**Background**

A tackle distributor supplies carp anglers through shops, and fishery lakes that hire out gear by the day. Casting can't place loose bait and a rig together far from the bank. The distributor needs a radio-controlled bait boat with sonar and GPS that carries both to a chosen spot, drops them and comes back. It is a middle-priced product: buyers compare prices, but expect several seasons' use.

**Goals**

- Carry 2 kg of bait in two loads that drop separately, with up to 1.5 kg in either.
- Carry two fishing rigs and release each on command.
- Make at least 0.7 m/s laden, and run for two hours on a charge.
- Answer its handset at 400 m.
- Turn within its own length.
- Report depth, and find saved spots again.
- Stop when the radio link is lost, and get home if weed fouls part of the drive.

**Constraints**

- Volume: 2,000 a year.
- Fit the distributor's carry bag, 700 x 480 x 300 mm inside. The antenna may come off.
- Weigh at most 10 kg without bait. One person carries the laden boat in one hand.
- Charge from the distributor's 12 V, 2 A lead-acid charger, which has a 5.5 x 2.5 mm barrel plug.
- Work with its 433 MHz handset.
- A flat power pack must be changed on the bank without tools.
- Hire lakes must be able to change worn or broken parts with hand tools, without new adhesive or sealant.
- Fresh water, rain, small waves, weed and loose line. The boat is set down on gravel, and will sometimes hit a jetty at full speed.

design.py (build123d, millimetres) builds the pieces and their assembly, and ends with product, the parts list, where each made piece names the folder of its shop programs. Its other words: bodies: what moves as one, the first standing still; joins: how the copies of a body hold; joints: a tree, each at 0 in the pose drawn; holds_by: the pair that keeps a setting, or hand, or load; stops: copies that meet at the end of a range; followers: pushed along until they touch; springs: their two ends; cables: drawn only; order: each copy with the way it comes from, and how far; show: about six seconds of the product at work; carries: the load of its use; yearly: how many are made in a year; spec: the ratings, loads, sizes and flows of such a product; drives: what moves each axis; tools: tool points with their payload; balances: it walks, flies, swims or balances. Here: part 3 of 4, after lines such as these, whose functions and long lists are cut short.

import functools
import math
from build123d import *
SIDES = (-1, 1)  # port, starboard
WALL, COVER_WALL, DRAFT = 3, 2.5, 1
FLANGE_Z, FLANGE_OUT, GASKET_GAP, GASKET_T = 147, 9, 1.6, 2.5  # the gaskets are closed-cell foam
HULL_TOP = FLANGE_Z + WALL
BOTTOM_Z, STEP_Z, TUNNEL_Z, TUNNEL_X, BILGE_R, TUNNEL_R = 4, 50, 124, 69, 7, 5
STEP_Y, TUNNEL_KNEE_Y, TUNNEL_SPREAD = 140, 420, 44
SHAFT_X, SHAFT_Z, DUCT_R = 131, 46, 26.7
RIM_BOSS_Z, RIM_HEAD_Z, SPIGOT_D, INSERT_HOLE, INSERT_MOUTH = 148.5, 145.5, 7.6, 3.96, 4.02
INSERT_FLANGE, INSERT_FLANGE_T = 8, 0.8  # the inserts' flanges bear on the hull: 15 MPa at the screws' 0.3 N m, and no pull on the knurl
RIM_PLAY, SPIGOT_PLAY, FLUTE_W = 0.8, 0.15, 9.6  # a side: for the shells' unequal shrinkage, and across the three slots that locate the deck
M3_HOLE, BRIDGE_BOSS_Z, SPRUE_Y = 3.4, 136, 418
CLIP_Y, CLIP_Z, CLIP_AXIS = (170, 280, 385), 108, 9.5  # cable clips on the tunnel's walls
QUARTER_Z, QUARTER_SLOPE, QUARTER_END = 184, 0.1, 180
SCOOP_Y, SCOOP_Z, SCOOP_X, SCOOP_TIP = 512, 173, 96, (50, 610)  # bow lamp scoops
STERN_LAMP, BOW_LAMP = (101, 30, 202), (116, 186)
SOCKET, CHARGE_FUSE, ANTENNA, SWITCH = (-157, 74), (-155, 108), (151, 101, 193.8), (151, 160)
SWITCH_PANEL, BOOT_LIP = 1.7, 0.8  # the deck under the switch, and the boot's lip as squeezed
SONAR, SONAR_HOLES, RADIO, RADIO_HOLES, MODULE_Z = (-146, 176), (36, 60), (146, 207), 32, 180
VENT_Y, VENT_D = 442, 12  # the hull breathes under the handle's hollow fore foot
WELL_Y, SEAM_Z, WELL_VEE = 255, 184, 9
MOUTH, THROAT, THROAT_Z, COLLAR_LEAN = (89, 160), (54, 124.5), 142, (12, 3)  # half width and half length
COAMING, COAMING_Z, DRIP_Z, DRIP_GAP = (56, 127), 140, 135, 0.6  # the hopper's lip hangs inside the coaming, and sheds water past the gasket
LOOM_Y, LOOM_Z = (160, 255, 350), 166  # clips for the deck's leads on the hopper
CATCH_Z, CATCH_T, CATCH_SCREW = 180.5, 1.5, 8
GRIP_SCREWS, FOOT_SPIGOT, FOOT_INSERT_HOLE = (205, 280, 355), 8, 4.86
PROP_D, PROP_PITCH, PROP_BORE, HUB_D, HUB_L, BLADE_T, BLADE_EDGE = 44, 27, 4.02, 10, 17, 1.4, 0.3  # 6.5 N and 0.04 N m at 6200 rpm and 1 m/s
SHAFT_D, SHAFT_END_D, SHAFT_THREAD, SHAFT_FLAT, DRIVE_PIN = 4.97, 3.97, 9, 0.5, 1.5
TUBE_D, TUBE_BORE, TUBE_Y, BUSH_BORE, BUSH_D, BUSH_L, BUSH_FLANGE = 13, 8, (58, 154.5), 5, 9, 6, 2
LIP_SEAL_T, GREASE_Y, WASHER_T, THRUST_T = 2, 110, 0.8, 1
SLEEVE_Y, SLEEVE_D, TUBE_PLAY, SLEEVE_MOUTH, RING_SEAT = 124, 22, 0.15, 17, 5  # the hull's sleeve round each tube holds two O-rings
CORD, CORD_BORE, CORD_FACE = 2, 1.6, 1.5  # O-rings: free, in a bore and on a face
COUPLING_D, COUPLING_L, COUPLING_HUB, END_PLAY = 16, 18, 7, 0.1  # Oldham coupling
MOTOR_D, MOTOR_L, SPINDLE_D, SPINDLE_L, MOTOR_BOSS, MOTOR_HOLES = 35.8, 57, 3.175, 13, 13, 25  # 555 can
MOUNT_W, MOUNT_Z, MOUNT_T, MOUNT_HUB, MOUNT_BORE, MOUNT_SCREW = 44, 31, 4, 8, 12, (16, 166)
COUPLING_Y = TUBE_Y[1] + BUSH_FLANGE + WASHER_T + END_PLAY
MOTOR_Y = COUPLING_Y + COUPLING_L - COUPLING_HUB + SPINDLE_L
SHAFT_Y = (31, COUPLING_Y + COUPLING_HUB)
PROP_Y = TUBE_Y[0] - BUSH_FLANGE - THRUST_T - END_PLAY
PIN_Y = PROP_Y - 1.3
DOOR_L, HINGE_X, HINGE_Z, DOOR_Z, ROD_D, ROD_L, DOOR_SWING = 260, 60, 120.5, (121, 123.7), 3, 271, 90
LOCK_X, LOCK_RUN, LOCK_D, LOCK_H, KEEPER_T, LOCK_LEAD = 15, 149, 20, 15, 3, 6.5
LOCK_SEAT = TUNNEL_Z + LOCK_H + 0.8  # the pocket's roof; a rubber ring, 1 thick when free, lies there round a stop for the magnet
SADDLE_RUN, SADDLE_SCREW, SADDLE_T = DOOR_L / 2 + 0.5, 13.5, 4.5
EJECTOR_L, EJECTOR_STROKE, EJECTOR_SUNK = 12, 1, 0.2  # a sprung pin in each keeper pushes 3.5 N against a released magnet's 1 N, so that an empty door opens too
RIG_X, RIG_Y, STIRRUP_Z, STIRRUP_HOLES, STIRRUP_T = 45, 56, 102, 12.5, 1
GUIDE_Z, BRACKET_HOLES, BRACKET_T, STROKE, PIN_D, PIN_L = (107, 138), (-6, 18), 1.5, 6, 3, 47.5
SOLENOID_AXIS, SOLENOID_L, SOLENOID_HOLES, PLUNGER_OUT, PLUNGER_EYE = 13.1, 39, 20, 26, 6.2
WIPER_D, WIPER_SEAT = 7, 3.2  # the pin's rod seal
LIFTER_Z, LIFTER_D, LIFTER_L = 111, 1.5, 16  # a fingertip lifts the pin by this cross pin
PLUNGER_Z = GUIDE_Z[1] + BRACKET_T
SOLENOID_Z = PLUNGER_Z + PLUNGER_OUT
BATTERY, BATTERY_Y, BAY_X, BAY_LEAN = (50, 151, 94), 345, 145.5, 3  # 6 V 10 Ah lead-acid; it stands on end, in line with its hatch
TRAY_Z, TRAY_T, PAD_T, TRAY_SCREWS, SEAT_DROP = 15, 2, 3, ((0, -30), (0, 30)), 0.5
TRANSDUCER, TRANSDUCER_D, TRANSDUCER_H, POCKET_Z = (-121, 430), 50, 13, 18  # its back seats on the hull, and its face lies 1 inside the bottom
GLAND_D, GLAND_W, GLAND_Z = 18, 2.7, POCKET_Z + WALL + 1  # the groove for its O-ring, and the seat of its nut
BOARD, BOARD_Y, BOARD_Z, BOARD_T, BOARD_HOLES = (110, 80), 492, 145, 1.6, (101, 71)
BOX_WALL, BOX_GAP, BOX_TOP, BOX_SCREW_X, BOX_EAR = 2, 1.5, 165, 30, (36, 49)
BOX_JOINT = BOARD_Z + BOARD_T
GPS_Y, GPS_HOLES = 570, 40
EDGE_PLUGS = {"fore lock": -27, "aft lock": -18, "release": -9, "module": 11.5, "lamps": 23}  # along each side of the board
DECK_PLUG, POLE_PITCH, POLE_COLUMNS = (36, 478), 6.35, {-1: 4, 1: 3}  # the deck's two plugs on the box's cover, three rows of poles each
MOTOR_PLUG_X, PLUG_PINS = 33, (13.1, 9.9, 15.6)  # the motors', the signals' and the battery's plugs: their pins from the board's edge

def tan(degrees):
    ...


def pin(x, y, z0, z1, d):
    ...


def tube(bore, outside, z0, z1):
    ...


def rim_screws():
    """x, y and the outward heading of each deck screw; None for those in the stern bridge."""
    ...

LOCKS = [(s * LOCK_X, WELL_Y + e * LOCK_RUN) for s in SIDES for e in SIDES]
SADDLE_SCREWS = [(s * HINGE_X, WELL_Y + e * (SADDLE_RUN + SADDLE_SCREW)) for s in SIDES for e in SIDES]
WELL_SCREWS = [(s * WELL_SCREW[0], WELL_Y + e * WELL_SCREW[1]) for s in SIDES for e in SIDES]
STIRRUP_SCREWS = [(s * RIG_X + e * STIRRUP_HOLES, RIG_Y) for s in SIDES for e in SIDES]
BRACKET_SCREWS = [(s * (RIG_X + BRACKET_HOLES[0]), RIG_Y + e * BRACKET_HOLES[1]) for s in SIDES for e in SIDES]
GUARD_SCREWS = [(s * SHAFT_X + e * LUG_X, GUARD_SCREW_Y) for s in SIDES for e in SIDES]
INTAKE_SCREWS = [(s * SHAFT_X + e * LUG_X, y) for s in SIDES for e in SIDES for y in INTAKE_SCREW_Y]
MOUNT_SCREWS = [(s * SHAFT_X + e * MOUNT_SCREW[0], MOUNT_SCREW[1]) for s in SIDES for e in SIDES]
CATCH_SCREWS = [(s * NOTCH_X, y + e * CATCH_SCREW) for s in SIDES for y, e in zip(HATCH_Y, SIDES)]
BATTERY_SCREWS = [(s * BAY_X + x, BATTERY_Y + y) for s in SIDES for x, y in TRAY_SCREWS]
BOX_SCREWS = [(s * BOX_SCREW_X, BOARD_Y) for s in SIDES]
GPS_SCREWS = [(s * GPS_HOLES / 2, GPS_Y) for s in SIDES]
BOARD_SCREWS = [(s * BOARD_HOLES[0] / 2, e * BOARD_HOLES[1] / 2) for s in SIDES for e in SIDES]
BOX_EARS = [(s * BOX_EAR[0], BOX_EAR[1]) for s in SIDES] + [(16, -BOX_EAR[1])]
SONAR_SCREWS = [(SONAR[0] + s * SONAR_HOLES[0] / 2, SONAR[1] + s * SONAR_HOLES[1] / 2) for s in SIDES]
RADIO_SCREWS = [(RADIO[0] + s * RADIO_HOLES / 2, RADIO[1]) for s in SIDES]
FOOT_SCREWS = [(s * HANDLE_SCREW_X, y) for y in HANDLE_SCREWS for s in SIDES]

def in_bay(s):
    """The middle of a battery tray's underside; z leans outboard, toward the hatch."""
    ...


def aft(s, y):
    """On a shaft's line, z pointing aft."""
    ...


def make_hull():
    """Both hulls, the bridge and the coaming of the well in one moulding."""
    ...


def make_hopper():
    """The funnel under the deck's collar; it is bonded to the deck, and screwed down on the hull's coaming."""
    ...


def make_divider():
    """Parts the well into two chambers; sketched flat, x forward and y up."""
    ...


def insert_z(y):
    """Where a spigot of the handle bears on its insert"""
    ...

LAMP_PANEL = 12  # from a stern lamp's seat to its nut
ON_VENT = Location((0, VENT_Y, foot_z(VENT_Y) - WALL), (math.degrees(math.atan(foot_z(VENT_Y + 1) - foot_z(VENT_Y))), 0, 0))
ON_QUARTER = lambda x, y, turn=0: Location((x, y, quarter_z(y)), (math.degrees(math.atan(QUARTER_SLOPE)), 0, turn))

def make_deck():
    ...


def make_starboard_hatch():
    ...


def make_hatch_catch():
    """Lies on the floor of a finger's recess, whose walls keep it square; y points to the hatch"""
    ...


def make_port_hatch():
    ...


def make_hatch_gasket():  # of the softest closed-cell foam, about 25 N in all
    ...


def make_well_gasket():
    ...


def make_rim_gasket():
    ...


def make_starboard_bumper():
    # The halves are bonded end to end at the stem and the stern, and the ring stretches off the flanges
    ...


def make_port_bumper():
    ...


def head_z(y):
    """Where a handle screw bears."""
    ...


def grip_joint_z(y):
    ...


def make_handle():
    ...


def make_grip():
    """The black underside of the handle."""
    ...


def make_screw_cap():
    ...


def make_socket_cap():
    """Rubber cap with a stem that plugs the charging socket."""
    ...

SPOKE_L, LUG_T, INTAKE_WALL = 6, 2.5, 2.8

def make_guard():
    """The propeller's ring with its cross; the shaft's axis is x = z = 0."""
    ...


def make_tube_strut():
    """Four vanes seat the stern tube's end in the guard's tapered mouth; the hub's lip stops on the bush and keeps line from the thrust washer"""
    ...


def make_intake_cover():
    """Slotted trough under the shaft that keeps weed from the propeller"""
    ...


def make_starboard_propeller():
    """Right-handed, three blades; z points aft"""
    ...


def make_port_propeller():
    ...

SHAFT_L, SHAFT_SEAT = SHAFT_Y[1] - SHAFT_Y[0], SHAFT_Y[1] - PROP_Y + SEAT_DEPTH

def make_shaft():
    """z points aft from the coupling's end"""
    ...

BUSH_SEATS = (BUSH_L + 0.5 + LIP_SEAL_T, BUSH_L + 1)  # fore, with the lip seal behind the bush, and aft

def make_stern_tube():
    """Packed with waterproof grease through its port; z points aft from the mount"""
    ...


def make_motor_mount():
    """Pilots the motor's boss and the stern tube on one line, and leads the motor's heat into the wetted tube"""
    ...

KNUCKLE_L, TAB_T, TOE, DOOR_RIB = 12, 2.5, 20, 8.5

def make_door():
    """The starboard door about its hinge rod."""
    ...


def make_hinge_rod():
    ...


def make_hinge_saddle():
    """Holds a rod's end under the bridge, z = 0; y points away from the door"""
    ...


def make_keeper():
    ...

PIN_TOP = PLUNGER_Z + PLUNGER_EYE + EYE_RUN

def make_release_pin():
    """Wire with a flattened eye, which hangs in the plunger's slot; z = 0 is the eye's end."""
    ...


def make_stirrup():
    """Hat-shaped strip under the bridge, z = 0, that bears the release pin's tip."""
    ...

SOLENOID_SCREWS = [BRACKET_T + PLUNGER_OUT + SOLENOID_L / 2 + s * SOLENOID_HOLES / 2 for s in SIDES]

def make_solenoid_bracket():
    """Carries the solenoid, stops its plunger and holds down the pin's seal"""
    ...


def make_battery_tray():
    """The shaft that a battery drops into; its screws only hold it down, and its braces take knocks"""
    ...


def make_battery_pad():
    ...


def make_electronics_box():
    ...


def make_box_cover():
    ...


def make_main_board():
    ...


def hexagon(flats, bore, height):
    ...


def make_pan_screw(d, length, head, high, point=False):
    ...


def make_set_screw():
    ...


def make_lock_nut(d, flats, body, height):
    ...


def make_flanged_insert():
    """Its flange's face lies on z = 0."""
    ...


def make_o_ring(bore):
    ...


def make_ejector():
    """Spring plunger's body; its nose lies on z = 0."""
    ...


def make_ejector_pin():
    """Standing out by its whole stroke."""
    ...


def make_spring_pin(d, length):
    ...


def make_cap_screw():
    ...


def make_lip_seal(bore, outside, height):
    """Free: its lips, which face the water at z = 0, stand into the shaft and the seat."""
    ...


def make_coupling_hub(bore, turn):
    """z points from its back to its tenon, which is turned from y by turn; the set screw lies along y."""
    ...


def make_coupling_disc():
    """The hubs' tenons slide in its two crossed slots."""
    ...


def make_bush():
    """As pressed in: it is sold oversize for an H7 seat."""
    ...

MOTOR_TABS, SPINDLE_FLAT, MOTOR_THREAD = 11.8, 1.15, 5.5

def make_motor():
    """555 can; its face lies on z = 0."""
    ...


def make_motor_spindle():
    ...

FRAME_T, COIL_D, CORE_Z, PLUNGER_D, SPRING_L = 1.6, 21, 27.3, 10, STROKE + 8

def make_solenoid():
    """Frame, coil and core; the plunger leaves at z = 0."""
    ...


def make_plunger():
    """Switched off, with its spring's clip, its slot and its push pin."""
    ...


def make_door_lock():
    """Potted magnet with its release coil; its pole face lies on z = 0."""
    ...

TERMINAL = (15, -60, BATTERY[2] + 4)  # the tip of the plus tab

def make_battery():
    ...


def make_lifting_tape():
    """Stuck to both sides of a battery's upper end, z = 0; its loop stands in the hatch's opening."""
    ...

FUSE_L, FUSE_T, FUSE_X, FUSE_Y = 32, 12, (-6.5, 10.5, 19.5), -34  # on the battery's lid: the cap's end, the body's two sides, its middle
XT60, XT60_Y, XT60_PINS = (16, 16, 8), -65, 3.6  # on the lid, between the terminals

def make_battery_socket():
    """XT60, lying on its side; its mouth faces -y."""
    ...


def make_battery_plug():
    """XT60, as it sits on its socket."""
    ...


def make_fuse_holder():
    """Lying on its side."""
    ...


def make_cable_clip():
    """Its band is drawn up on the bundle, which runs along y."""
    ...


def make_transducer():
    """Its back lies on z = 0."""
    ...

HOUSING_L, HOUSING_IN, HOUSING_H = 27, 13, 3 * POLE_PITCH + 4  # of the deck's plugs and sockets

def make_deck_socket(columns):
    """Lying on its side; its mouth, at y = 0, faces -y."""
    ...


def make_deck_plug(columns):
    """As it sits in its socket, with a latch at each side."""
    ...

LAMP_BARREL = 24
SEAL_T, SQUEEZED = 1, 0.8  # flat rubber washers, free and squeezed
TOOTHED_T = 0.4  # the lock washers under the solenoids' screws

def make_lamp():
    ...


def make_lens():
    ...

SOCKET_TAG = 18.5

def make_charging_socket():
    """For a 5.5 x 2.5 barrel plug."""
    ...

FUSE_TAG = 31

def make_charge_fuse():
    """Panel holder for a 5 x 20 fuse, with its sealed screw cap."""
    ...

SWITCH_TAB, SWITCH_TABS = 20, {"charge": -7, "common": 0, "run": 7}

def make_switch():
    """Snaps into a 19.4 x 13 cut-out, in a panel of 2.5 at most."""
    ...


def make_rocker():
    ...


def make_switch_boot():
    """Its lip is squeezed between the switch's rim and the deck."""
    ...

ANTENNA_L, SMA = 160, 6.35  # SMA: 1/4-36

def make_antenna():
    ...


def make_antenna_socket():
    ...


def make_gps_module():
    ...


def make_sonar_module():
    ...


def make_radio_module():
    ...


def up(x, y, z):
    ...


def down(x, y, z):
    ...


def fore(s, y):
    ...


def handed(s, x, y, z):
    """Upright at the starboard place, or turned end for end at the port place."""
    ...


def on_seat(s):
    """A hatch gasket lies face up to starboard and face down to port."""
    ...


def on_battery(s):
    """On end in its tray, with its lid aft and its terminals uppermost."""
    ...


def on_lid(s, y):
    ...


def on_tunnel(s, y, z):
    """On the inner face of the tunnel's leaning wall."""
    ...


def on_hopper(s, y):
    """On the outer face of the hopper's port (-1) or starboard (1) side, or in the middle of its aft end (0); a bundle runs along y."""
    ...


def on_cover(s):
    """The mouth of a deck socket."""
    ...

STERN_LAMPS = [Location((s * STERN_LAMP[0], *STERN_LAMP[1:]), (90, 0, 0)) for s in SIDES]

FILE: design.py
BOW_LAMPS = [Location((s * BOW_LAMP[0], SCOOP_Y, BOW_LAMP[1]), (DRAFT - 90, 0, 0)) for s in SIDES]
ON_SOCKET, ON_FUSE, ON_SWITCH = ON_QUARTER(*SOCKET), ON_QUARTER(*CHARGE_FUSE), ON_QUARTER(*SWITCH, 90)
ON_BOOT = ON_SWITCH * up(0, 0, BOOT_LIP)
CLIPS = [(s, y, CLIP_Z) for s in SIDES for y in CLIP_Y]
LOOM_CLIPS = [on_hopper(s, y) for s in SIDES for y in LOOM_Y] + [on_hopper(0, WELL_Y)]
QUARTER_WALL = WALL / math.hypot(1, QUARTER_SLOPE)
GASKET_SINK = (GASKET_T - GASKET_GAP) / 2

if __name__ == "__main__":
    tapping, long_tapping = (make_pan_screw(2.9, length, 5.5, 2.4, True) for length in (9.5, 13))
    m3 = {length: make_pan_screw(3, length, 5.6, 2.4) for length in (4, 8)}
    m4, washer, panel_nut = make_pan_screw(4, 12, 8, 3.1), tube(4.3, 9, 0, WASHER_T), hexagon(15, 12, 2.5)
    guard, intake, shaft, stern_tube, bush, mount = make_guard(), make_intake_cover(), make_shaft(), make_stern_tube(), make_bush(), make_motor_mount()
    motor, spindle, set_screw, lock_nut, drive_pin, shaft_seal = make_motor(), make_motor_spindle(), make_set_screw(), make_lock_nut(4, 7, 3.2, 5), make_spring_pin(DRIVE_PIN, 8), make_lip_seal(BUSH_BORE, BUSH_D, LIP_SEAL_T)
    strut, tube_ring, thrust_washer = make_tube_strut(), make_o_ring(TUBE_D), tube(5.3, 10, 0, THRUST_T)
    shaft_hub, motor_hub, disc, cap_screw, deck_screw = make_coupling_hub(4, 0), make_coupling_hub(3.2, 90), make_coupling_disc(), make_cap_screw(), make_pan_screw(3, 8, FLUTE_W - 2 * RIM_PLAY, 2.8)
    catch, lifter, battery_socket, battery_plug = make_hatch_catch(), make_spring_pin(LIFTER_D, LIFTER_L), make_battery_socket(), make_battery_plug()
    door, rod, saddle, keeper, lock = make_door(), make_hinge_rod(), make_hinge_saddle(), make_keeper(), make_door_lock()
    ejector, ejector_pin, keeper_washer, keeper_nut = make_ejector(), make_ejector_pin(), tube(3.2, 7, 0, 0.5), make_lock_nut(3, 5.5, 2.4, 4)
    release_pin, link_pin, stirrup, bracket, wiper = make_release_pin(), make_spring_pin(3, PLUNGER_D), make_stirrup(), make_solenoid_bracket(), make_lip_seal(PIN_D, WIPER_D, 3)
    solenoid, plunger, spring, clip, tape = make_solenoid(), make_plunger(), tube(PLUNGER_D + 0.6, PLUNGER_D + 1.8, -SPRING_L, 0), make_cable_clip(), make_lifting_tape()
    tray, pad, battery, fuse, hatch_gasket = make_battery_tray(), make_battery_pad(), make_battery(), make_fuse_holder(), make_hatch_gasket()
    lamp, lens, screw_cap, small_insert, large_insert = make_lamp(), make_lens(), make_screw_cap(), make_flanged_insert(), tube(4, 5, -8, 0)
    panel_seal, sink, on_seal = tube(12, 16, 0, SEAL_T), up(0, 0, SQUEEZED - SEAL_T), up(0, 0, SQUEEZED)
    lock_gasket, plug_seal, toothed_washer = tube(16.5, LOCK_D, 0, SEAL_T), tube(3, 6, 0, SEAL_T), tube(3.2, 6, 0, TOOTHED_T)
    assembly = Compound(children=[
        Location() * make_hull(),  # Hull-1
        Location() * make_deck(),  # Deck-1
        Location() * make_hopper(),  # Hopper-1
        Location(Plane.YZ.shift_origin((0, WELL_Y, 0))) * make_divider(),  # Divider-1
        Location() * make_port_bumper(),  # Port bumper-1
        Location() * make_starboard_bumper(),  # Starboard bumper-1
        up(0, 0, HULL_TOP - GASKET_SINK) * make_rim_gasket(),  # Rim gasket-1
        up(0, 0, COAMING_Z + GASKET_GAP - GASKET_T) * make_well_gasket(),  # Well gasket-1
        *[down(x, y, COAMING_Z) * small_insert for x, y in WELL_SCREWS],  # Well insert
        *[down(x, y, COAMING_Z - WALL) * deck_screw for x, y in WELL_SCREWS],  # Well screw
        *[down(x, y, RIM_BOSS_Z) * small_insert for x, y, _ in rim_screws()],  # Deck insert
        *[down(x, y, RIM_HEAD_Z) * deck_screw for x, y, _ in rim_screws()],  # Deck screw
        Location() * make_port_hatch(),  # Port hatch-1
        Location() * make_starboard_hatch(),  # Starboard hatch-1
        *[on_seat(s) * hatch_gasket for s in SIDES],  # Hatch gasket
        *[Location((x, y, CATCH_Z), (0, 0, 180 * (y > BATTERY_Y))) * catch for x, y in CATCH_SCREWS],  # Hatch catch
        *[up(x, y, CATCH_Z + CATCH_T) * tapping for x, y in CATCH_SCREWS],  # Catch screw
        ON_VENT * pin(0, 0, -0.3, 0, VENT_D + 8),  # Breather-1
        Location() * make_handle(),  # Handle-1
        Location() * make_grip(),  # Grip-1
        *[down(0, y, grip_joint_z(y) - 2) * tapping for y in GRIP_SCREWS],  # Grip screw

        *[up(x, y, insert_z(y)) * large_insert for x, y in FOOT_SCREWS],  # Handle insert
        *[up(x, y, head_z(y)) * m4 for x, y in FOOT_SCREWS],  # Handle screw
        *[up(x, y, head_z(y)) * screw_cap for x, y in FOOT_SCREWS],  # Screw cap
        *[aft(s, TUBE_Y[1]) * stern_tube for s in SIDES],  # Stern tube
        *[aft(s, STEP_Y - RING_SEAT * run) * tube_ring for run in (0.25, 0.75) for s in SIDES],  # Tube seal
        *[up(s * SHAFT_X, 0, SHAFT_Z) * strut for s in SIDES],  # Tube strut
        *[down(s * SHAFT_X, GREASE_Y, SHAFT_Z - TUBE_D / 2) * sink * plug_seal for s in SIDES],  # Plug seal
        *[down(s * SHAFT_X, GREASE_Y, SHAFT_Z - TUBE_D / 2) * on_seal * m3[4] for s in SIDES],  # Grease plug
        *[aft(s, TUBE_Y[0]) * bush for s in SIDES],  # Aft bush
        *[fore(s, TUBE_Y[1]) * bush for s in SIDES],  # Fore bush
        *[aft(s, SHAFT_Y[1]) * shaft for s in SIDES],  # Shaft
        *[Location((s * SHAFT_X - 4, PIN_Y, SHAFT_Z), (0, 90, 0)) * drive_pin for s in SIDES],  # Drive pin
        *[fore(s, PROP_Y) * thrust_washer for s in SIDES],  # Thrust washer
        aft(-1, PROP_Y) * make_port_propeller(),  # Port propeller-1
        aft(1, PROP_Y) * make_starboard_propeller(),  # Starboard propeller-1
        *[aft(s, PROP_Y - HUB_L) * lock_nut for s in SIDES],  # Propeller nut
        *[fore(s, TUBE_Y[1] + BUSH_FLANGE) * washer for s in SIDES],  # Reverse washer
        *[fore(s, TUBE_Y[1] - BUSH_SEATS[0]) * shaft_seal for s in SIDES],  # Shaft seal
        *[fore(s, COUPLING_Y) * Rot(0, 0, 180) * shaft_hub for s in SIDES],  # Coupling
        *[fore(s, COUPLING_Y + COUPLING_HUB) * disc for s in SIDES],  # Coupling disc
        *[aft(s, COUPLING_Y + COUPLING_L) * motor_hub for s in SIDES],  # Coupling hub
        *[up(s * SHAFT_X, COUPLING_Y + run, SHAFT_Z + flat + 4) * set_screw for run, flat in ((COUPLING_L - COUPLING_HUB / 2, SPINDLE_FLAT), (COUPLING_HUB / 2, SHAFT_END_D / 2 - SHAFT_FLAT)) for s in SIDES],  # Set screw
        *[aft(s, MOTOR_Y) * motor for s in SIDES],  # Motor
        *[aft(s, MOTOR_Y) * spindle for s in SIDES],  # Motor spindle
        *[up(s * SHAFT_X, 0, SHAFT_Z) * mount for s in SIDES],  # Motor mount
        *[aft(s, MOTOR_Y - MOUNT_T) * up(e * MOTOR_HOLES / 2, 0, 0) * cap_screw for s in SIDES for e in SIDES],  # Motor screw
        *[up(x, y, MOUNT_Z + MOUNT_T) * long_tapping for x, y in MOUNT_SCREWS],  # Mount screw
        *[up(s * SHAFT_X, 0, SHAFT_Z) * guard for s in SIDES],  # Propeller guard
        *[down(x, y, STEP_Z - LUG_T) * tapping for x, y in GUARD_SCREWS],  # Guard screw
        *[up(s * SHAFT_X, 0, SHAFT_Z) * intake for s in SIDES],  # Intake cover
        *[down(x, y, STEP_Z - LUG_T) * tapping for x, y in INTAKE_SCREWS],  # Intake screw
        *[handed(s, HINGE_X, WELL_Y, HINGE_Z) * door for s in SIDES],  # Door
        *[Location((s * HINGE_X, WELL_Y, HINGE_Z), (90, 0, 0)) * rod for s in SIDES],  # Hinge rod
        *[Location((s * HINGE_X, WELL_Y + e * SADDLE_RUN, TUNNEL_Z), (0, 0, 90 - 90 * e)) * saddle for s in SIDES for e in SIDES],  # Hinge saddle
        *[down(x, y, TUNNEL_Z - SADDLE_T) * long_tapping for x, y in SADDLE_SCREWS],  # Saddle screw
        *[up(x, y, TUNNEL_Z - KEEPER_T) * keeper for x, y in LOCKS],  # Keeper
        *[up(x, y, TUNNEL_Z - EJECTOR_SUNK) * ejector for x, y in LOCKS],  # Ejector
        *[up(x, y, TUNNEL_Z - EJECTOR_STROKE) * ejector_pin for x, y in LOCKS],  # Ejector pin
        *[down(x, y, DOOR_Z[0] - TAB_T) * keeper_washer for x, y in LOCKS],  # Keeper washer
        *[down(x, y, DOOR_Z[0] - TAB_T - 0.5) * keeper_nut for x, y in LOCKS],  # Keeper nut
        *[up(x, y, TUNNEL_Z) * lock for x, y in LOCKS],  # Lock magnet
        *[up(x, y, TUNNEL_Z + LOCK_H) * lock_gasket for x, y in LOCKS],  # Lock gasket
        *[up(x, y, LOCK_SEAT + WALL) * m3[8] for x, y in LOCKS],  # Lock screw
        *[up(s * RIG_X, RIG_Y, GUIDE_Z[1] - WIPER_SEAT) * wiper for s in SIDES],  # Pin wiper
        *[handed(s, RIG_X, RIG_Y, GUIDE_Z[1]) * bracket for s in SIDES],  # Solenoid bracket
        *[up(x, y, PLUNGER_Z) * tapping for x, y in BRACKET_SCREWS],  # Bracket screw
        *[handed(s, RIG_X, RIG_Y, SOLENOID_Z) * solenoid for s in SIDES],  # Solenoid
        *[handed(s, RIG_X, RIG_Y, SOLENOID_Z) * plunger for s in SIDES],  # Plunger
        *[handed(s, RIG_X, RIG_Y, SOLENOID_Z) * spring for s in SIDES],  # Plunger spring
        *[Location((s * (RIG_X - SOLENOID_AXIS - BRACKET_T), RIG_Y, GUIDE_Z[1] + z), (0, -90 * s, 0)) * toothed_washer for s in SIDES for z in SOLENOID_SCREWS],  # Solenoid washer
        *[Location((s * (RIG_X - SOLENOID_AXIS - BRACKET_T), RIG_Y, GUIDE_Z[1] + z), (0, -90 * s, 0)) * up(0, 0, TOOTHED_T) * m3[4] for s in SIDES for z in SOLENOID_SCREWS],  # Solenoid screw
        *[up(s * RIG_X, RIG_Y, PIN_TOP) * release_pin for s in SIDES],  # Release pin
        *[Location((s * RIG_X, RIG_Y + PIN_D / 2, LIFTER_Z), (90, 0, 0)) * lifter for s in SIDES],  # Pin lifter
        *[Location((s * RIG_X, RIG_Y + PLUNGER_D / 2, PLUNGER_Z + PLUNGER_EYE), (90, 0, 0)) * link_pin for s in SIDES],  # Link pin
        *[up(s * RIG_X, RIG_Y, TUNNEL_Z) * stirrup for s in SIDES],  # Stirrup
        *[down(x, y, TUNNEL_Z - STIRRUP_T) * tapping for x, y in STIRRUP_SCREWS],  # Stirrup screw
        *[in_bay(s) * Rot(0, 0, 90 - 90 * s) * tray for s in SIDES],  # Battery tray
        *[up(x, y, TRAY_Z + TRAY_T - SEAT_DROP) * tapping for x, y in BATTERY_SCREWS],  # Tray screw
        *[in_bay(s) * up(0, 0, TRAY_T) * pad for s in SIDES],  # Battery pad
        *[on_battery(s) * battery for s in SIDES],  # Battery
        *[in_bay(s) * up(0, 0, TRAY_T + PAD_T + BATTERY[1]) * tape for s in SIDES],  # Lifting tape
        *[on_lid(s, FUSE_Y) * fuse for s in SIDES],  # Fuse holder
        *[on_lid(s, XT60_Y) * battery_socket for s in SIDES],  # Battery socket
        *[on_lid(s, XT60_Y) * battery_plug for s in SIDES],  # Battery plug
        *[on_tunnel(*place) * clip for place in CLIPS],  # Cable clip
        *[place * clip for place in LOOM_CLIPS],  # Loom clip
        up(*TRANSDUCER, POCKET_Z + CORD_FACE / 2) * make_o_ring(GLAND_D),  # Transducer seal-1
        up(*TRANSDUCER, POCKET_Z) * make_transducer(),  # Transducer-1
        up(*TRANSDUCER, GLAND_Z) * hexagon(22, 14, 6),  # Transducer nut-1
        up(0, BOARD_Y, 0) * make_electronics_box(),  # Electronics box-1
        *[up(x, y, BRIDGE_BOSS_Z + BOX_WALL) * tapping for x, y in BOX_SCREWS],  # Box screw
        up(0, BOARD_Y, BOARD_Z) * make_main_board(),  # Main board-1
        *[up(x, BOARD_Y + y, BOX_JOINT) * tapping for x, y in BOARD_SCREWS],  # Board screw
        up(0, BOARD_Y, 0) * make_box_cover(),  # Box cover-1
        *[up(x, BOARD_Y + y, BOX_JOINT + 2) * tapping for x, y in BOX_EARS],  # Cover screw
        on_cover(-1) * make_deck_socket(POLE_COLUMNS[-1]),  # Port deck socket-1
        on_cover(-1) * make_deck_plug(POLE_COLUMNS[-1]),  # Port deck plug-1
        on_cover(1) * make_deck_socket(POLE_COLUMNS[1]),  # Starboard deck socket-1
        on_cover(1) * make_deck_plug(POLE_COLUMNS[1]),  # Starboard deck plug-1
        up(0, GPS_Y, BRIDGE_BOSS_Z) * make_gps_module(),  # GPS module-1
        *[up(x, y, BRIDGE_BOSS_Z + BOARD_T) * tapping for x, y in GPS_SCREWS],  # GPS screw
        down(*SONAR, MODULE_Z) * make_sonar_module(),  # Sonar module-1
        down(*RADIO, MODULE_Z) * make_radio_module(),  # Radio module-1
        *[down(x, y, MODULE_Z - BOARD_T) * tapping for x, y in SONAR_SCREWS + RADIO_SCREWS],  # Module screw
        *[place * sink * panel_seal for place in STERN_LAMPS + BOW_LAMPS + [ON_SOCKET, ON_FUSE]],  # Panel seal
        *[place * on_seal * lamp for place in STERN_LAMPS],  # Stern lamp
        *[place * on_seal * lens for place in STERN_LAMPS],  # Stern lens
        *[place * on_seal * lamp for place in BOW_LAMPS],  # Bow lamp
        *[place * on_seal * lens for place in BOW_LAMPS],  # Bow lens
        *[place * down(0, 0, -panel) * panel_nut for places, panel in ((STERN_LAMPS, LAMP_PANEL + 0.05), (BOW_LAMPS, WALL)) for place in places],  # Lamp nut
        ON_SOCKET * on_seal * make_charging_socket(),  # Charging socket-1
        ON_FUSE * on_seal * make_charge_fuse(),  # Charge fuse-1
        *[place * down(0, 0, -QUARTER_WALL) * panel_nut for place in (ON_SOCKET, ON_FUSE)],  # Socket nut
        ON_SOCKET * on_seal * up(0, 0, 0.5) * make_socket_cap(),  # Socket cap-1
        ON_BOOT * make_switch(),  # Power switch-1
        ON_BOOT * Location((0, 0, 1), (0, 10, 0)) * make_rocker(),  # Switch rocker-1
        ON_BOOT * make_switch_boot(),  # Switch boot-1
        up(*ANTENNA) * down(0, 0, -WALL) * sink * tube(SMA, 9, 0, SEAL_T),  # Antenna seal-1
        up(*ANTENNA) * make_antenna_socket(),  # Antenna socket-1
        up(*ANTENNA) * hexagon(7.9, SMA, 1.8),  # Antenna nut-1
        up(*ANTENNA) * sink * tube(10, 14, 0, SEAL_T),  # Antenna gasket-1
        up(*ANTENNA) * on_seal * make_antenna(),  # Antenna-1
    ])


def cable(d, finish, *points):
    """A lead along straight runs, each corner bent to three and a half diameters."""
    points, through = [Vector(p) for p in points], []
    mark = lambda p, way: through.append(["hull", [round(v, 2) for v in p], [round(v, 3) for v in way]])
    mark(points[0], (points[1] - points[0]).normalized())
    for a, b, c in zip(points, points[1:], points[2:]):
        into, out = (b - a).normalized(), (c - b).normalized()
        run = 3.5 * d * tan(into.get_angle(out) / 2) + 0.5
        mark(b - into * run, into)
        mark(b + out * run, out)
    mark(points[-1], (points[-1] - points[-2]).normalized())
    return {"d": d, "finish": f"{finish} plastic", "through": through}


def pair(*points):
    """A red and a black core side by side, from the two pins of a plug at the board's side."""
    points, cores = [Vector(p) for p in points], []
    last = (points[-1] - points[-2]).normalized()
    for e, colour in zip(SIDES, ("black", "red")):
        aside = Vector(1, 1, 1) * e / 2
        shifts = [*[Vector(0, 1.25 * e, 0)] * 2, *[aside] * (len(points) - 4), *[aside - last * aside.dot(last)] * 2]
        cores.append(cable(1.3, colour, *(point + shift for point, shift in zip(points, shifts))))
    return cores


def beside(path, offset):
    """The line that keeps its place in a bundle along path, from offset at the start."""
    path, offset = [Vector(p) for p in path], Vector(offset)
    points = [path[0] + offset]
    for a, b, c in zip(path, path[1:], path[2:]):
        into = (b - a).normalized()
        mitre = (into + (c - b).normalized()).normalized()
        points.append(b + offset - into * (offset.dot(mitre) / into.dot(mitre)))
        offset -= mitre * (2 * offset.dot(mitre))
    return [tuple(p) for p in (*points, path[-1] + offset)]


def side(s, points):
    return [(s * x, y, z) for x, y, z in points]


def pole(s, column, row, y):
    """On the line of a pole of a deck plug, as if to starboard; columns count from inboard, rows from the middle."""
    return DECK_PLUG[0] + (column - (POLE_COLUMNS[s] - 1) / 2) * POLE_PITCH, y, BOX_TOP + HOUSING_H / 2 + row * POLE_PITCH


POLES = {"black": (0, 1), "red": (1, 1), "module": (0.5, -0.5), "battery": (2, 0), "run": (2, -1), "minus": (3, 1), "transducer": (2.5, -0.5)}  # a cable of several cores ends amid its poles


def hull_harness():
    """The hull's leads, from their plugs on the board and from the batteries"""
    z, power_z, aft_edge = BOX_JOINT + 3, BOX_JOINT + 3.5, BOARD_Y - BOARD[1] / 2 + PLUG_PINS[0] - 2
    lock_top, lead_x, plug_in, loop_z = TUNNEL_Z + LOCK_H, LOCK_X + LOCK_LEAD, PLUG_PINS[1] - 2, 90
    stern_end, middle, fore_end = CLIP_Y[0] - 16, CLIP_Y[1] - 16, CLIP_Y[2] + 16

    def bundle(across, above, y0, y1):
        """A run through the starboard clips, at its place in their ring."""
        axis = (on_tunnel(1, 0, CLIP_Z) * up(0, 0, CLIP_AXIS)).position
        return [(axis.X + across, y, axis.Z + above) for y in (y0, y1)]

    def lid(s, *points):
        """Points on a battery's lid: across it, down from its middle and off it."""
        return [tuple((on_lid(s, 0) * up(*point)).position) for point in points]

    def from_plug(s, sign, across):
        """Out of a battery's plug, plus (1) or minus (-1), down behind it in a loop that lets the plug come out of the hatch, and forward through the clips."""
        x, y, z = sign * XT60_PINS, XT60_Y - XT60[1], XT60[2] / 2
        points = lid(s, (x, y, z), (x, y - 10, z), (x, y - 10, z + 21 + 2 * sign))
        run = bundle(across, -3.2, middle - 16 + 2 * sign, fore_end)
        return [*points, (*points[-1][:2], loop_z), *side(s, run)]

    def to_socket(s, name, lane, turn):
        """Round the fore end of a deck socket, and into its pole."""
        x, y, z = pole(s, *POLES[name], DECK_PLUG[1] + HOUSING_L)
        return [(lane, y + turn, z), (x, y + turn, z), (x, y, z)]
    leads = []
    for s in SIDES:
        def plugged(name, lane, *points, shift=0):
            y = BOARD_Y + EDGE_PLUGS[name] + shift
            return side(s, [(BOARD[0] / 2 - plug_in, y, z), (lane, y, z), *points])
        aft_lock, coil = (lead_x, WELL_Y - LOCK_RUN), (RIG_X + COIL_D / 2, RIG_Y, SOLENOID_Z + 8)
        leads += [*pair(*plugged("fore lock", 69, (69, 420, 152), (lead_x, WELL_Y + LOCK_RUN, 150), (lead_x, WELL_Y + LOCK_RUN, lock_top))),
                  *pair(*plugged("aft lock", 80, (80, 432, z), *bundle(-1.5, 3.6, fore_end, stern_end), (80, aft_lock[1], z), (*aft_lock, z), (*aft_lock, lock_top))),
                  *pair(*plugged("release", 83.5, (83.5, 432, z), *bundle(1.5, 3.6, fore_end, stern_end), (85, 95, z - 8), (76, *coil[1:]), coil)),
                  cable(3.4, "grey", *plugged("module", 78, *to_socket(s, "module", 78, 20)))]
        for e, colour in zip(SIDES, ("black", "red")):
            leads.append(cable(1.3, colour, *plugged("lamps", 72, *to_socket(s, colour, 72, 10 - 1.25 * e), shift=-1.25 * e)))
        for e, colour in zip(SIDES, ("blue", "yellow")):
            x, tab = MOTOR_PLUG_X + 2.5 * e, (SHAFT_X + e * MOTOR_TABS, MOTOR_Y + MOTOR_L + 4)
            leads.append(cable(2.4, colour, *side(s, [(x, aft_edge, power_z), (x, 439 - 2 * e, power_z), (74 - 2 * e, 439 - 2 * e, 142), *bundle(-1.4 * e, 0, fore_end, middle - 6 + 2 * e),
                                                    (*tab, loop_z - 10 + 4 * e), (*tab, SHAFT_Z + 1.8)])))
        x, y, cup = TERMINAL[0], TERMINAL[1], XT60_Y + XT60[1] / 2  # each battery's own leads: plus through its fuse, and minus, to its socket
        back_up = lambda sign: [(sign * x, FUSE_Y + 25, 4), (sign * XT60_PINS, FUSE_Y + 25, 19), (sign * XT60_PINS, cup + 10, 16), (sign * XT60_PINS, cup, 4)]
        leads += [cable(2.4, "red", *lid(s, (x, y, 4), (x, FUSE_Y - FUSE_L / 2, 4))), cable(2.4, "red", *lid(s, (x, FUSE_Y + FUSE_L / 2, 4), *back_up(1))), cable(2.4, "black", *lid(s, (-x, y, 4), *back_up(-1)))]
    inlet = lambda s, y, rise=1: [(-XT60_PINS, y, power_z + rise), (-XT60_PINS, aft_edge + PLUG_PINS[2] - PLUG_PINS[0], power_z + rise)]
    to_inlet = lambda s, name, y, rise: side(s, [*to_socket(s, name, 65, 14)[::-1], (65, 490, 161), (65, 445, 161), (24, y, 158), *inlet(s, y, rise)])
    return leads + [
        cable(2.4, "black", *from_plug(-1, -1, -1.5), *side(-1, [(86, 428, 133), (26, 426, 133), *inlet(-1, 426)])),
        cable(2.4, "red", *from_plug(-1, 1, 1.5), (-92, 444, 130), (92, 444, 130), *from_plug(1, -1, 1.5)[::-1]),
        cable(2.4, "red", *from_plug(1, 1, -1.5), (88, 428, 131), (90, 455, 162), (68, 495, 163), *to_socket(1, "battery", 68, 17)),
        cable(2.4, "red", *to_inlet(1, "run", 431, 1)),
        cable(2.4, "black", *to_inlet(-1, "minus", 434, 3.4)),
        cable(4, "black", (*TRANSDUCER, POCKET_Z + 26), (*TRANSDUCER, 58), (-120, 490, 70), *side(-1, [(90, 515, 140), *to_socket(-1, "transducer", 84, 25)])),
        cable(3, "grey", (0, BOARD_Y + BOARD[1] / 2 - plug_in, z), (0, 538, z), (0, 548, BRIDGE_BOSS_Z + 5), (0, GPS_Y - 17.5, BRIDGE_BOSS_Z + 5))]


def deck_harness():
    """The deck's leads run forward along the hopper and end in two plugs, on tails of 400 that hang in the bows, so that the deck is lifted and laid aside before they are drawn"""
    axis, cross, module_z = (on_hopper(1, 0) * up(0, 0, CLIP_AXIS)).position, (on_hopper(0, WELL_Y) * up(0, 0, CLIP_AXIS)).position, MODULE_Z - BOARD_T - 3
    loop = [(axis.X, LOOM_Y[-1] + 25, axis.Z), (104, 412, axis.Z), (104, 412, 70), (104, 470, 70), (104, 438, BOX_TOP + HOUSING_H / 2)]

    def tail(s, name, y, across, above, skip=0):
        """From y, at its place in the clips' ring, round the loop to its pole; the first skip corners are left out."""
        run, end = beside([(axis.X, y, axis.Z), *loop, (DECK_PLUG[0], *loop[-1][1:])], (across, 0, above))[:-1], pole(s, *POLES[name], DECK_PLUG[1] + HOUSING_IN - HOUSING_L)
        return side(s, [*run[skip:], (end[0], run[-1][1], end[2]), end])

    def below(place, x, depth, z):
        """From a terminal under the quarter deck, down to z."""
        tip = (place * up(x, 0, -depth)).position
        return [tuple(tip), (tip.X, tip.Y + (tip.Z - z) * QUARTER_SLOPE, z)]
    switch = lambda name, z: below(ON_BOOT, SWITCH_TABS[name], SWITCH_TAB, z)
    socket, fuse = lambda e, z: below(ON_SOCKET, 3 * e, SOCKET_TAG - SQUEEZED, z), lambda e, z: below(ON_FUSE, 3 * e, FUSE_TAG - SQUEEZED, z)
    leads = []
    for s in SIDES:
        for e, colour in zip(SIDES, ("black", "red")):
            x, back, z = STERN_LAMP[0] + e, STERN_LAMP[1] + LAMP_BARREL - SQUEEZED, STERN_LAMP[2]
            leads.append(cable(1.3, colour, *side(s, [(x, back, z), (x, back + 16, z), (x, back + 16, 168)]), *tail(s, colour, LOOM_Y[0] - 30, 0.7 * e, 4)))
            x, back, z = BOW_LAMP[0] + e, SCOOP_Y - LAMP_BARREL + SQUEEZED, BOW_LAMP[1] - LAMP_BARREL * tan(DRAFT)
            leads.append(cable(1.3, colour, *side(s, [(x, back, z), (x, 425, z)]), *tail(s, colour, 0, 0.7 * e, 5.4, 2)))
    return leads + [
        cable(3.4, "grey", (SONAR[0] + 22, SONAR[1], module_z), (-106, SONAR[1], module_z), *tail(-1, "module", 225, 2.2, 1)),
        cable(4, "black", (SONAR[0] + 22, SONAR[1] - 16, module_z), (-102, SONAR[1] - 16, module_z), *tail(-1, "transducer", 205, -1.8, 0.8)),
        cable(3.4, "grey", (RADIO[0] - 20, RADIO[1] + 9.5, module_z), (108, RADIO[1] + 9.5, module_z), *tail(1, "module", 242, 0, 1.2)),
        cable(2, "grey", (RADIO[0] + 6, RADIO[1] - 14.5, module_z), (RADIO[0] + 6, 184, module_z), (168, 172, 168), (168, 125, 164), (*ANTENNA[:2], 164), (*ANTENNA[:2], ANTENNA[2] - WALL - 10)),
        cable(2.4, "red", *switch("common", 154), *tail(1, "battery", 195, -1.4, -2.2)),
        cable(2.4, "red", *switch("run", 158), *tail(1, "run", 205, 1.4, -2.2)),
        cable(2.4, "red", *switch("charge", 150), (110, cross.Y, 150), *((s * 50, cross.Y, cross.Z) for s in SIDES[::-1]), (-110, cross.Y, 148), *fuse(1, 148)[::-1]),
        cable(2, "red", *fuse(-1, 150), *socket(-1, 150)[::-1]),
        cable(2.4, "black", *socket(1, 156), *tail(-1, "minus", LOOM_Y[0] - 30, 0, -2.8))]


def made(name, material, finish, **more):
    return {name: {"folder": name.lower().replace(" ", "_"), "material": material, "finish": finish, **more}}


def bought(name, what, finish=None, material=None, grams=None, **more):
    return {name: {"bought": what, **{k: v for k, v in dict(finish=finish, material=material, grams=grams).items() if v}, **more}}


def stainless(what, *names, **more):
    return {name: {"bought": what, "material": "stainless steel 304", "finish": "stainless steel", **more} for name in names}


def thread(male, d, pitch, start, end):
    return {"male": male, "d": d, "pitch": pitch, "from": list(start), "to": list(end)}


def on_z(male, d, pitch, z0, z1):
    return [thread(male, d, pitch, (0, 0, z0), (0, 0, z1))]


def copies(name, *numbers):
    return [f"{name}-{k}" for k in numbers]


def first(name, count):
    return copies(name, *range(1, count + 1))


def put(names, way=None, travel=30):
    return {"put": names, **({"from": list(way), "travel": travel} if way else {})}


GOLD, BLACK, HULL_GREY = "#cdbf98 paint", "#17171a plastic", "#3a3b42 plastic"
MOTOR = "brushed DC motor 555, 12 V 36 W, 7750 rpm, 0.2 N m and 15 A at stall, suppressed, spindle with flat"
SOLENOID = "pull solenoid 12 V, 18 W in pulses, frame 39 x 28 x 24, stroke 6, pulls 8 N, with 2 N return spring"
COUPLING = "flexible Oldham coupling 16 x 18, bores 3.2 and 4, 0.7 N m, 9000 rpm, takes up 1 mm and 3 degrees"
CONNECTOR = "keyed battery connector XT60, 30 A"
BLUE_LAMP, WHITE_LAMP = (f"panel indicator lamp 12 mm, LED, 12 V DC, 15 mA, IP67, {colour}" for colour in ("blue", "white"))
SWITCH_UNIT = "rectangular rocker switch 21 x 15, 1-pole changeover, 20 A at 12 V DC, with clear sealing boot"
EJECTOR, INSERT = "spring plunger M3 x 12, pin, slot, stainless, 1.5 to 4 N", "flanged brass heat-set insert M3 x 5.8, flange 8 x 0.8"
CLIP = "self-adhesive adjustable cable clip 19 x 19, for bundles of 4 to 12"
UP, DOWN, AFT, FORE = (0, 0, 1), (0, 0, -1), (0, -1, 0), (0, 1, 0)
NAMES = list(zip((1, 2), SIDES, ("port", "starboard")))
EJECTORS = [(f"{side} {end} ejector", f"{side} door") for _, _, side in NAMES for end in ("aft", "fore")]
DECK_SCREWS, LEANING = len(rim_screws()), lambda s: (s * tan(BAY_LEAN), 0, 1)

product = {
    "name": "Radio-controlled catamaran bait boat with sonar and GPS",
    "yearly": 2000,
    "pieces": {
        **made("Hull", "ABS", HULL_GREY), **made("Deck", "ABS", GOLD), **made("Hopper", "ABS", BLACK), **made("Divider", "ABS", BLACK),
        **made("Port bumper", "rubber EPDM", "#2e3036 rubber"), **made("Starboard bumper", "rubber EPDM", "#2e3036 rubber"),
        **made("Rim gasket", "foam", "black rubber"), **made("Well gasket", "foam", "black rubber"), **made("Hatch gasket", "foam", "black rubber"),
        **made("Port hatch", "ABS", GOLD), **made("Starboard hatch", "ABS", GOLD), **made("Handle", "ABS", GOLD), **made("Grip", "ASA", BLACK),
        **made("Screw cap", "TPE", BLACK), **made("Socket cap", "rubber EPDM", "black rubber"),
        **made("Stern tube", "brass C360", "brass"), **made("Shaft", "stainless steel 316", "stainless steel", threads=on_z(True, 4, 0.7, SHAFT_L, SHAFT_L - SHAFT_THREAD + 1)),
        **made("Port propeller", "stainless steel 316", "stainless steel"), **made("Starboard propeller", "stainless steel 316", "stainless steel"),
        **made("Motor mount", "aluminium 6063-T6", "aluminium"), **made("Hatch catch", "stainless steel 304", "stainless steel"),
        **made("Propeller guard", "ABS", "#26272c plastic"), **made("Tube strut", "ABS", BLACK), **made("Intake cover", "ABS", BLACK),
        **made("Door", "ABS", BLACK), **made("Hinge rod", "stainless steel 304", "stainless steel"), **made("Hinge saddle", "acetal (POM)", BLACK), **made("Keeper", "stainless steel 430", "stainless steel"),
        **made("Solenoid bracket", "stainless steel 304", "stainless steel"), **made("Stirrup", "stainless steel 304", "stainless steel"), **made("Release pin", "stainless steel 304", "stainless steel"),
        **made("Battery tray", "ABS", BLACK), **made("Battery pad", "foam", "dark grey foam"),
        **made("Electronics box", "ABS", BLACK), **made("Box cover", "ABS", BLACK), **made("Main board", "FR4", "green plastic"),
        **stainless("TAPPING 2.9x9.5", "Grip screw", "Catch screw", "Guard screw", "Intake screw", "Bracket screw", "Stirrup screw", "Tray screw", "Cover screw", "Module screw",
                    "Box screw", "Board screw", "GPS screw"),
        **stainless("TAPPING 2.9x13", "Saddle screw", "Mount screw"), **stainless("ISO7045 M4x12", "Handle screw"), **stainless("ISO10511 M4", "Propeller nut"),  # the handle's screws are bought with a nylon patch
        **stainless("pan head sealing screw M3 x 8, O-ring under its head", "Lock screw", grams=0.8, threads=on_z(True, 3, 0.5, 0, -8)),
        **stainless("pan head sealing screw M3 x 8, captive rubber-faced washer 8 under its head", "Deck screw", "Well screw", grams=1.1, threads=on_z(True, 3, 0.5, 0, -8)),
        **stainless(EJECTOR, "Ejector", grams=0.41, threads=on_z(True, 3, 0.5, -EJECTOR_L, 0)), **stainless(EJECTOR, "Ejector pin", grams=0.015),  # set in its keeper with thread locker
        **stainless("ISO7089 M3", "Keeper washer"), **stainless("ISO10511 M3", "Keeper nut"),
        **stainless("ISO7045 M3x4", "Solenoid screw", "Grease plug"), **stainless("toothed lock washer 3.2 x 6 x 0.4", "Solenoid washer", grams=0.06),
        **stainless("ISO4026 M3x4", "Set screw"), **stainless("ISO4762 M3x8", "Motor screw"),  # both are bought with a nylon patch
        **bought("Drive pin", "spring pin ISO 8752 1.5 x 8", "stainless steel", "stainless spring steel 301", 0.07), **bought("Link pin", "spring pin ISO 8752 3 x 10", "stainless steel", "stainless spring steel 301", 0.35),
        **{name: bought(name, INSERT, "brass", "brass", 0.5, threads=on_z(False, 3, 0.5, 0, -INSERT_FLANGE_T - 5))[name] for name in ("Deck insert", "Well insert")}, **bought("Handle insert", "INSERT M4x8"),
        **bought("Tube seal", "ORING 13x2", "black rubber", "rubber NBR"), **bought("Transducer seal", "ORING 18x2", "black rubber", "rubber NBR"),
        **bought("Plug seal", "flat rubber washer 3 x 6 x 1", "black rubber", "rubber NBR", 0.03), **bought("Lock gasket", "flat rubber washer 16.5 x 20 x 1", "black rubber", "rubber EPDM", 0.1),
        **stainless("ISO7089 M5", "Thrust washer"), **stainless("ISO7089 M4", "Reverse washer"), **bought("Pin lifter", "spring pin ISO 8752 1.5 x 16", "stainless steel", "stainless spring steel 301", 0.14),
        **bought("Shaft seal", "rotary shaft lip seal 5 x 9 x 2", "black rubber", "rubber NBR", 0.17), **bought("Pin wiper", "U-cup rod seal 3 x 7 x 3, greased", "black rubber", "rubber NBR", 0.1),
        **{name: bought(name, COUPLING, "aluminium", "aluminium", 3.5, threads=[thread(False, 3, 0.5, (0, COUPLING_D / 2, COUPLING_HUB / 2), (0, 1.5, COUPLING_HUB / 2))])[name] for name in ("Coupling", "Coupling hub")},
        **bought("Coupling disc", COUPLING, "black plastic", "acetal (POM)", 0.7),
        **bought("Breather", "self-adhesive vent 20, a watertight membrane on a polyester backing", "white plastic", "PET", 0.05),
        **bought("Aft bush", "flanged sintered bush 5 x 9 x 8, flange 13 x 2", "bronze, brass-coloured", "sintered bronze SINT-A50, oil-soaked", 3.3),
        **bought("Fore bush", "flanged sintered bush 5 x 9 x 8, flange 13 x 2", "bronze, brass-coloured", "sintered bronze SINT-A50, oil-soaked", 3.3),
        **bought("Motor", MOTOR, "zinc steel", "steel", 212, threads=[thread(False, 3, 0.5, (x, 0, 0), (x, 0, -MOTOR_THREAD)) for x in (-MOTOR_HOLES / 2, MOTOR_HOLES / 2)]),
        **bought("Motor spindle", MOTOR, "steel", "steel", 1),
        **bought("Lock magnet", "permanent holding magnet with release coil 20 x 15, potted, holds 30 N, 12 V 6 W pulse", "nickel", "nickel-plated steel", 28, threads=on_z(False, 3, 0.5, LOCK_H, LOCK_H - 6)),
        **bought("Solenoid", SOLENOID, "zinc steel", "zinc steel", 95, threads=[thread(False, 3, 0.5, (-SOLENOID_AXIS, 0, z), (FRAME_T - SOLENOID_AXIS, 0, z)) for s in SIDES for z in [(SOLENOID_L + s * SOLENOID_HOLES) / 2]]),
        **bought("Plunger", SOLENOID, "steel", "nickel-plated steel", 27),
        **bought("Plunger spring", SOLENOID, "steel", "spring steel", 0.4, flexible=True),
        **bought("Battery", "sealed lead-acid battery 6 V 10 Ah, 151 x 50 x 94", "#222428 plastic", "ABS", 1750),
        **bought("Battery socket", f"{CONNECTOR}, female", "yellow plastic", "PA6", 3.5), **bought("Battery plug", f"{CONNECTOR}, male", "yellow plastic", "PA6", 3.5),
        **bought("Lifting tape", "self-adhesive webbing 20 x 170", "black fabric", "fabric", 1.3),
        **bought("Cable clip", CLIP, "black plastic", "PA6", 1.5), **bought("Loom clip", CLIP, "black plastic", "PA6", 1.5),
        **{f"{side.title()} deck {half}": bought(half, f"keyed latching connector, {3 * POLE_COLUMNS[s]} poles at 6.35, 19 A, {half}", "white plastic", "PA6", 3 * POLE_COLUMNS[s])[half] for _, s, side in NAMES for half in ("socket", "plug")},
        **bought("Fuse holder", "inline blade fuse holder with cap and 15 A fuse", "black plastic", "PVC", 12),
        **bought("Transducer", "sonar transducer 200 kHz with temperature sensor, 50 mm, M14 stem", "black plastic", "potted ceramic", 70, threads=on_z(True, 14, 1.5, 0, 26)),
        **bought("Panel seal", "flat rubber washer 12 x 16 x 1", "black rubber", "rubber EPDM", 0.1),
        **bought("Antenna seal", "flat rubber washer 6.35 x 9 x 1", "black rubber", "rubber EPDM", 0.04),
        **bought("Antenna gasket", "flat rubber washer 10 x 14 x 1", "black rubber", "rubber EPDM", 0.08),
        **bought("Transducer nut", "nylon lock nut M14x1.5, hexagon 22", "black plastic", "PA6", 2, threads=on_z(False, 14, 1.5, 0, 6)),
        **bought("GPS module", "GPS receiver and compass module with patch antenna, 5 V 50 mA", "blue plastic", "FR4", 22),
        **bought("Sonar module", "echo sounder module 200 kHz, 0.8 to 30 m, 12 V 80 mA", "green plastic", "FR4", 28),
        **bought("Radio module", "radio transceiver module 433 MHz, 5 V 100 mA", "green plastic", "FR4", 9),
        **bought("Stern lamp", BLUE_LAMP, "nickel", "brass, nickel-plated", 12, threads=on_z(True, 12, 1, 0, -22)), **bought("Stern lens", BLUE_LAMP, "#6f8cff plastic", "PC", 0.2),

        **bought("Bow lamp", WHITE_LAMP, "nickel", "brass, nickel-plated", 12, threads=on_z(True, 12, 1, 0, -22)), **bought("Bow lens", WHITE_LAMP, "white plastic", "PC", 0.2),
        **bought("Lamp nut", "thin panel nut M12x1, hexagon 15", "nickel", "brass, nickel-plated", 1.7, threads=on_z(False, 12, 1, 0, 2.5)),
        **bought("Socket nut", "thin panel nut M12x1, hexagon 15", "nickel", "brass, nickel-plated", 1.7, threads=on_z(False, 12, 1, 0, 2.5)),
        **bought("Charging socket", "metal charging socket for a 5.5 x 2.5 plug, M12 body, 24 V 5 A", "nickel", "brass, nickel-plated", 6, threads=on_z(True, 12, 1, -14, 0)),
        **bought("Charge fuse", "panel fuse holder M12 with sealed cap, IP67, and 4 A fuse 5 x 20", "#1b1c22 plastic", "PA6", 6, threads=on_z(True, 12, 1, -12, 0)),
        **bought("Power switch", SWITCH_UNIT, "black plastic", "PA6", 3), **bought("Switch rocker", SWITCH_UNIT, "#9aa0a6 plastic", "PA6", 1), **bought("Switch boot", SWITCH_UNIT, "clear", "silicone", 1),
        **bought("Antenna socket", "SMA bulkhead socket, 1/4-36", "brass", "brass, gold-plated", 4, threads=on_z(True, SMA, 0.706, 0, 8.5)),
        **bought("Antenna nut", "thin panel nut 1/4-36, hexagon 7.9, 1.8 thick, brass", "brass", "brass", 0.4, threads=on_z(False, SMA, 0.706, 0, 1.8)),
        **bought("Antenna", "whip antenna 433 MHz, 160 long, SMA plug", BLACK, "PC", 24, threads=on_z(False, SMA, 0.706, 2, 9)),
    },
    "bodies": {
        "hull": ["Hull-1"],
        **{f"{side} propeller": [f"{side.title()} propeller-1", *(f"{name}-{k}" for name in ("Shaft", "Drive pin", "Thrust washer", "Propeller nut", "Reverse washer", "Coupling", "Coupling disc", "Coupling hub", "Motor spindle")),
                                 *copies("Set screw", k, k + 2)] for k, _, side in NAMES},
        **{f"{side} door": [f"Door-{k}", *(copy for name in ("Keeper", "Ejector", "Keeper washer", "Keeper nut") for copy in copies(name, 2 * k - 1, 2 * k))] for k, _, side in NAMES},
        **{name: [f"Ejector pin-{k}"] for k, (name, _) in enumerate(EJECTORS, 1)},
        **{f"{side} release": [f"Plunger-{k}", f"Link pin-{k}", f"Release pin-{k}", f"Pin lifter-{k}"] for k, _, side in NAMES},
        "rocker": ["Switch rocker-1"],
    },
    # The bumper's halves are bonded end to end into a ring, which holds on the flanges by its own tension. The lenses come potted in their lamps.
    # Each battery is a pack, with its loop, fuse and socket stuck on; it stands in its tray, under the hatch's ribs. The deck's sockets are stuck on with foam tape.
    # Strut and guard line each stern tube up before its mount is screwed down; the guard presses the strut onto the aft bush.
    "joins": [
        ["Hopper-1", "Deck-1", "glue"], ["Well gasket-1", "Hopper-1", "glue"], ["Socket cap-1", "Charging socket-1", "press"],
        ["Divider-1", "Hopper-1", "rests"], ["Power switch-1", "Deck-1", "snap"], ["Port bumper-1", "Starboard bumper-1", "glue"], ["Breather-1", "Deck-1", "glue"],
        *([insert, "Deck-1", "press"] for insert in first("Deck insert", DECK_SCREWS) + first("Handle insert", 4)),  # melted in hot: the knurl stands beyond the drawn size
        *([insert, "Hopper-1", "press"] for insert in first("Well insert", 4)), *([clip, "Hopper-1", "glue"] for clip in first("Loom clip", len(LOOM_CLIPS))),
        *([cap, "Handle-1", "press"] for cap in first("Screw cap", 4)), *([clip, "Hull-1", "glue"] for clip in first("Cable clip", len(CLIPS))),
        *(join for k, _, side in NAMES for join in (
            *([f"{side.title()} hatch-1", catch, "snap"] for catch in copies("Hatch catch", 2 * k - 1, 2 * k)), [f"Hatch gasket-{k}", "Deck-1", "glue"],
            [f"{side.title()} deck socket-1", "Box cover-1", "glue"], [f"{side.title()} deck plug-1", f"{side.title()} deck socket-1", "press"],
            [f"Tube strut-{k}", f"Propeller guard-{k}", "press"],
            [f"Stern tube-{k}", f"Motor mount-{k}", "press"], [f"Shaft seal-{k}", f"Stern tube-{k}", "press"],
            [f"Aft bush-{k}", f"Stern tube-{k}", "press"], [f"Fore bush-{k}", f"Stern tube-{k}", "press"], [f"Drive pin-{k}", f"Shaft-{k}", "press"], [f"Pin lifter-{k}", f"Release pin-{k}", "press"],
            [f"Battery pad-{k}", f"Battery tray-{k}", "glue"], [f"Battery-{k}", f"Battery pad-{k}", "rests"], [f"Battery plug-{k}", f"Battery socket-{k}", "press"],
            *([f"{name}-{k}", f"Battery-{k}", "glue"] for name in ("Lifting tape", "Fuse holder", "Battery socket")),
            [f"Link pin-{k}", f"Plunger-{k}", "press"], [f"Release pin-{k}", f"Link pin-{k}", "linked"],
            [f"Stern lens-{k}", f"Stern lamp-{k}", "glue"], [f"Bow lens-{k}", f"Bow lamp-{k}", "glue"])),
    ],
    "joints": [
        *({"name": f"{side} propeller", "type": "hinge", "on": "hull", "moves": f"{side} propeller", "at": [s * SHAFT_X, PROP_Y, SHAFT_Z], "axis": [0, s, 0]} for _, s, side in NAMES),
        *({"name": f"{side} door", "type": "hinge", "on": "hull", "moves": f"{side} door", "at": [s * HINGE_X, WELL_Y, HINGE_Z], "axis": [0, -s, 0], "range": [0, DOOR_SWING],
           "holds_by": [f"Keeper-{2 * k}", f"Lock magnet-{2 * k}"]} for k, s, side in NAMES),
        *({"name": name, "type": "slide", "on": door, "moves": name, "at": [x, y, TUNNEL_Z], "axis": [0, 0, 1], "range": [-EJECTOR_SUNK, EJECTOR_STROKE - EJECTOR_SUNK]} for (name, door), (x, y) in zip(EJECTORS, LOCKS)),
        *({"name": f"{side} release", "type": "slide", "on": "hull", "moves": f"{side} release", "at": [s * RIG_X, RIG_Y, SOLENOID_Z], "axis": [0, 0, 1], "range": [0, STROKE]} for _, s, side in NAMES),
        {"name": "power", "type": "hinge", "on": "hull", "moves": "rocker", "at": list((ON_BOOT * up(0, 0, 1)).position), "axis": [1, 0, 0], "range": [0, 20], "holds_by": ["Switch rocker-1", "Power switch-1"]},
    ],
    "stops": [stop for k, _, side in NAMES for stop in (
        {"joint": f"{side} door", "at": 0, "between": [f"Keeper-{2 * k}", f"Lock magnet-{2 * k}"]}, {"joint": f"{side} door", "at": DOOR_SWING, "between": [f"Door-{k}", "Hull-1"]},
        {"joint": f"{side} release", "at": 0, "between": [f"Plunger-{k}", f"Solenoid bracket-{k}"]}, {"joint": f"{side} release", "at": STROKE, "between": [f"Plunger-{k}", f"Solenoid-{k}"]})],
    "followers": [{"joint": name, "between": [f"Ejector pin-{k}", f"Lock magnet-{k}"], "toward": 1} for k, (name, _) in enumerate(EJECTORS, 1)],
    "springs": [{"copy": f"Plunger spring-{k}", "from": ["hull", [s * RIG_X, RIG_Y, SOLENOID_Z]], "to": [f"{side} release", [s * RIG_X, RIG_Y, SOLENOID_Z - SPRING_L]]} for k, s, side in NAMES],
    "drives": [  # the doors have none: a pulse in their locks' coils lets the ejectors push them off, they fall, and a hand shuts them
        *({"joint": f"{side} propeller", "by": [f"Motor-{k}", f"Motor spindle-{k}"], "rated": 0.04, "peak": 0.1, "speed": 36000} for k, _, side in NAMES),  # peak: at the bridges' current limit
        *({"joint": f"{side} release", "by": [f"Solenoid-{k}", f"Plunger-{k}"], "rated": 6.5, "peak": 8, "speed": 200} for k, _, side in NAMES),  # at the start of the stroke
    ],
    "tools": [{"on": "Hopper-1", "at": [0, WELL_Y, THROAT_Z], "payload_kg": 2}],
    "balances": True,  # it floats; laden, the rim lies about 24 above the water at the stern
    "carries": [{"on": [door], "newtons": 15} for door in first("Door", 2)],
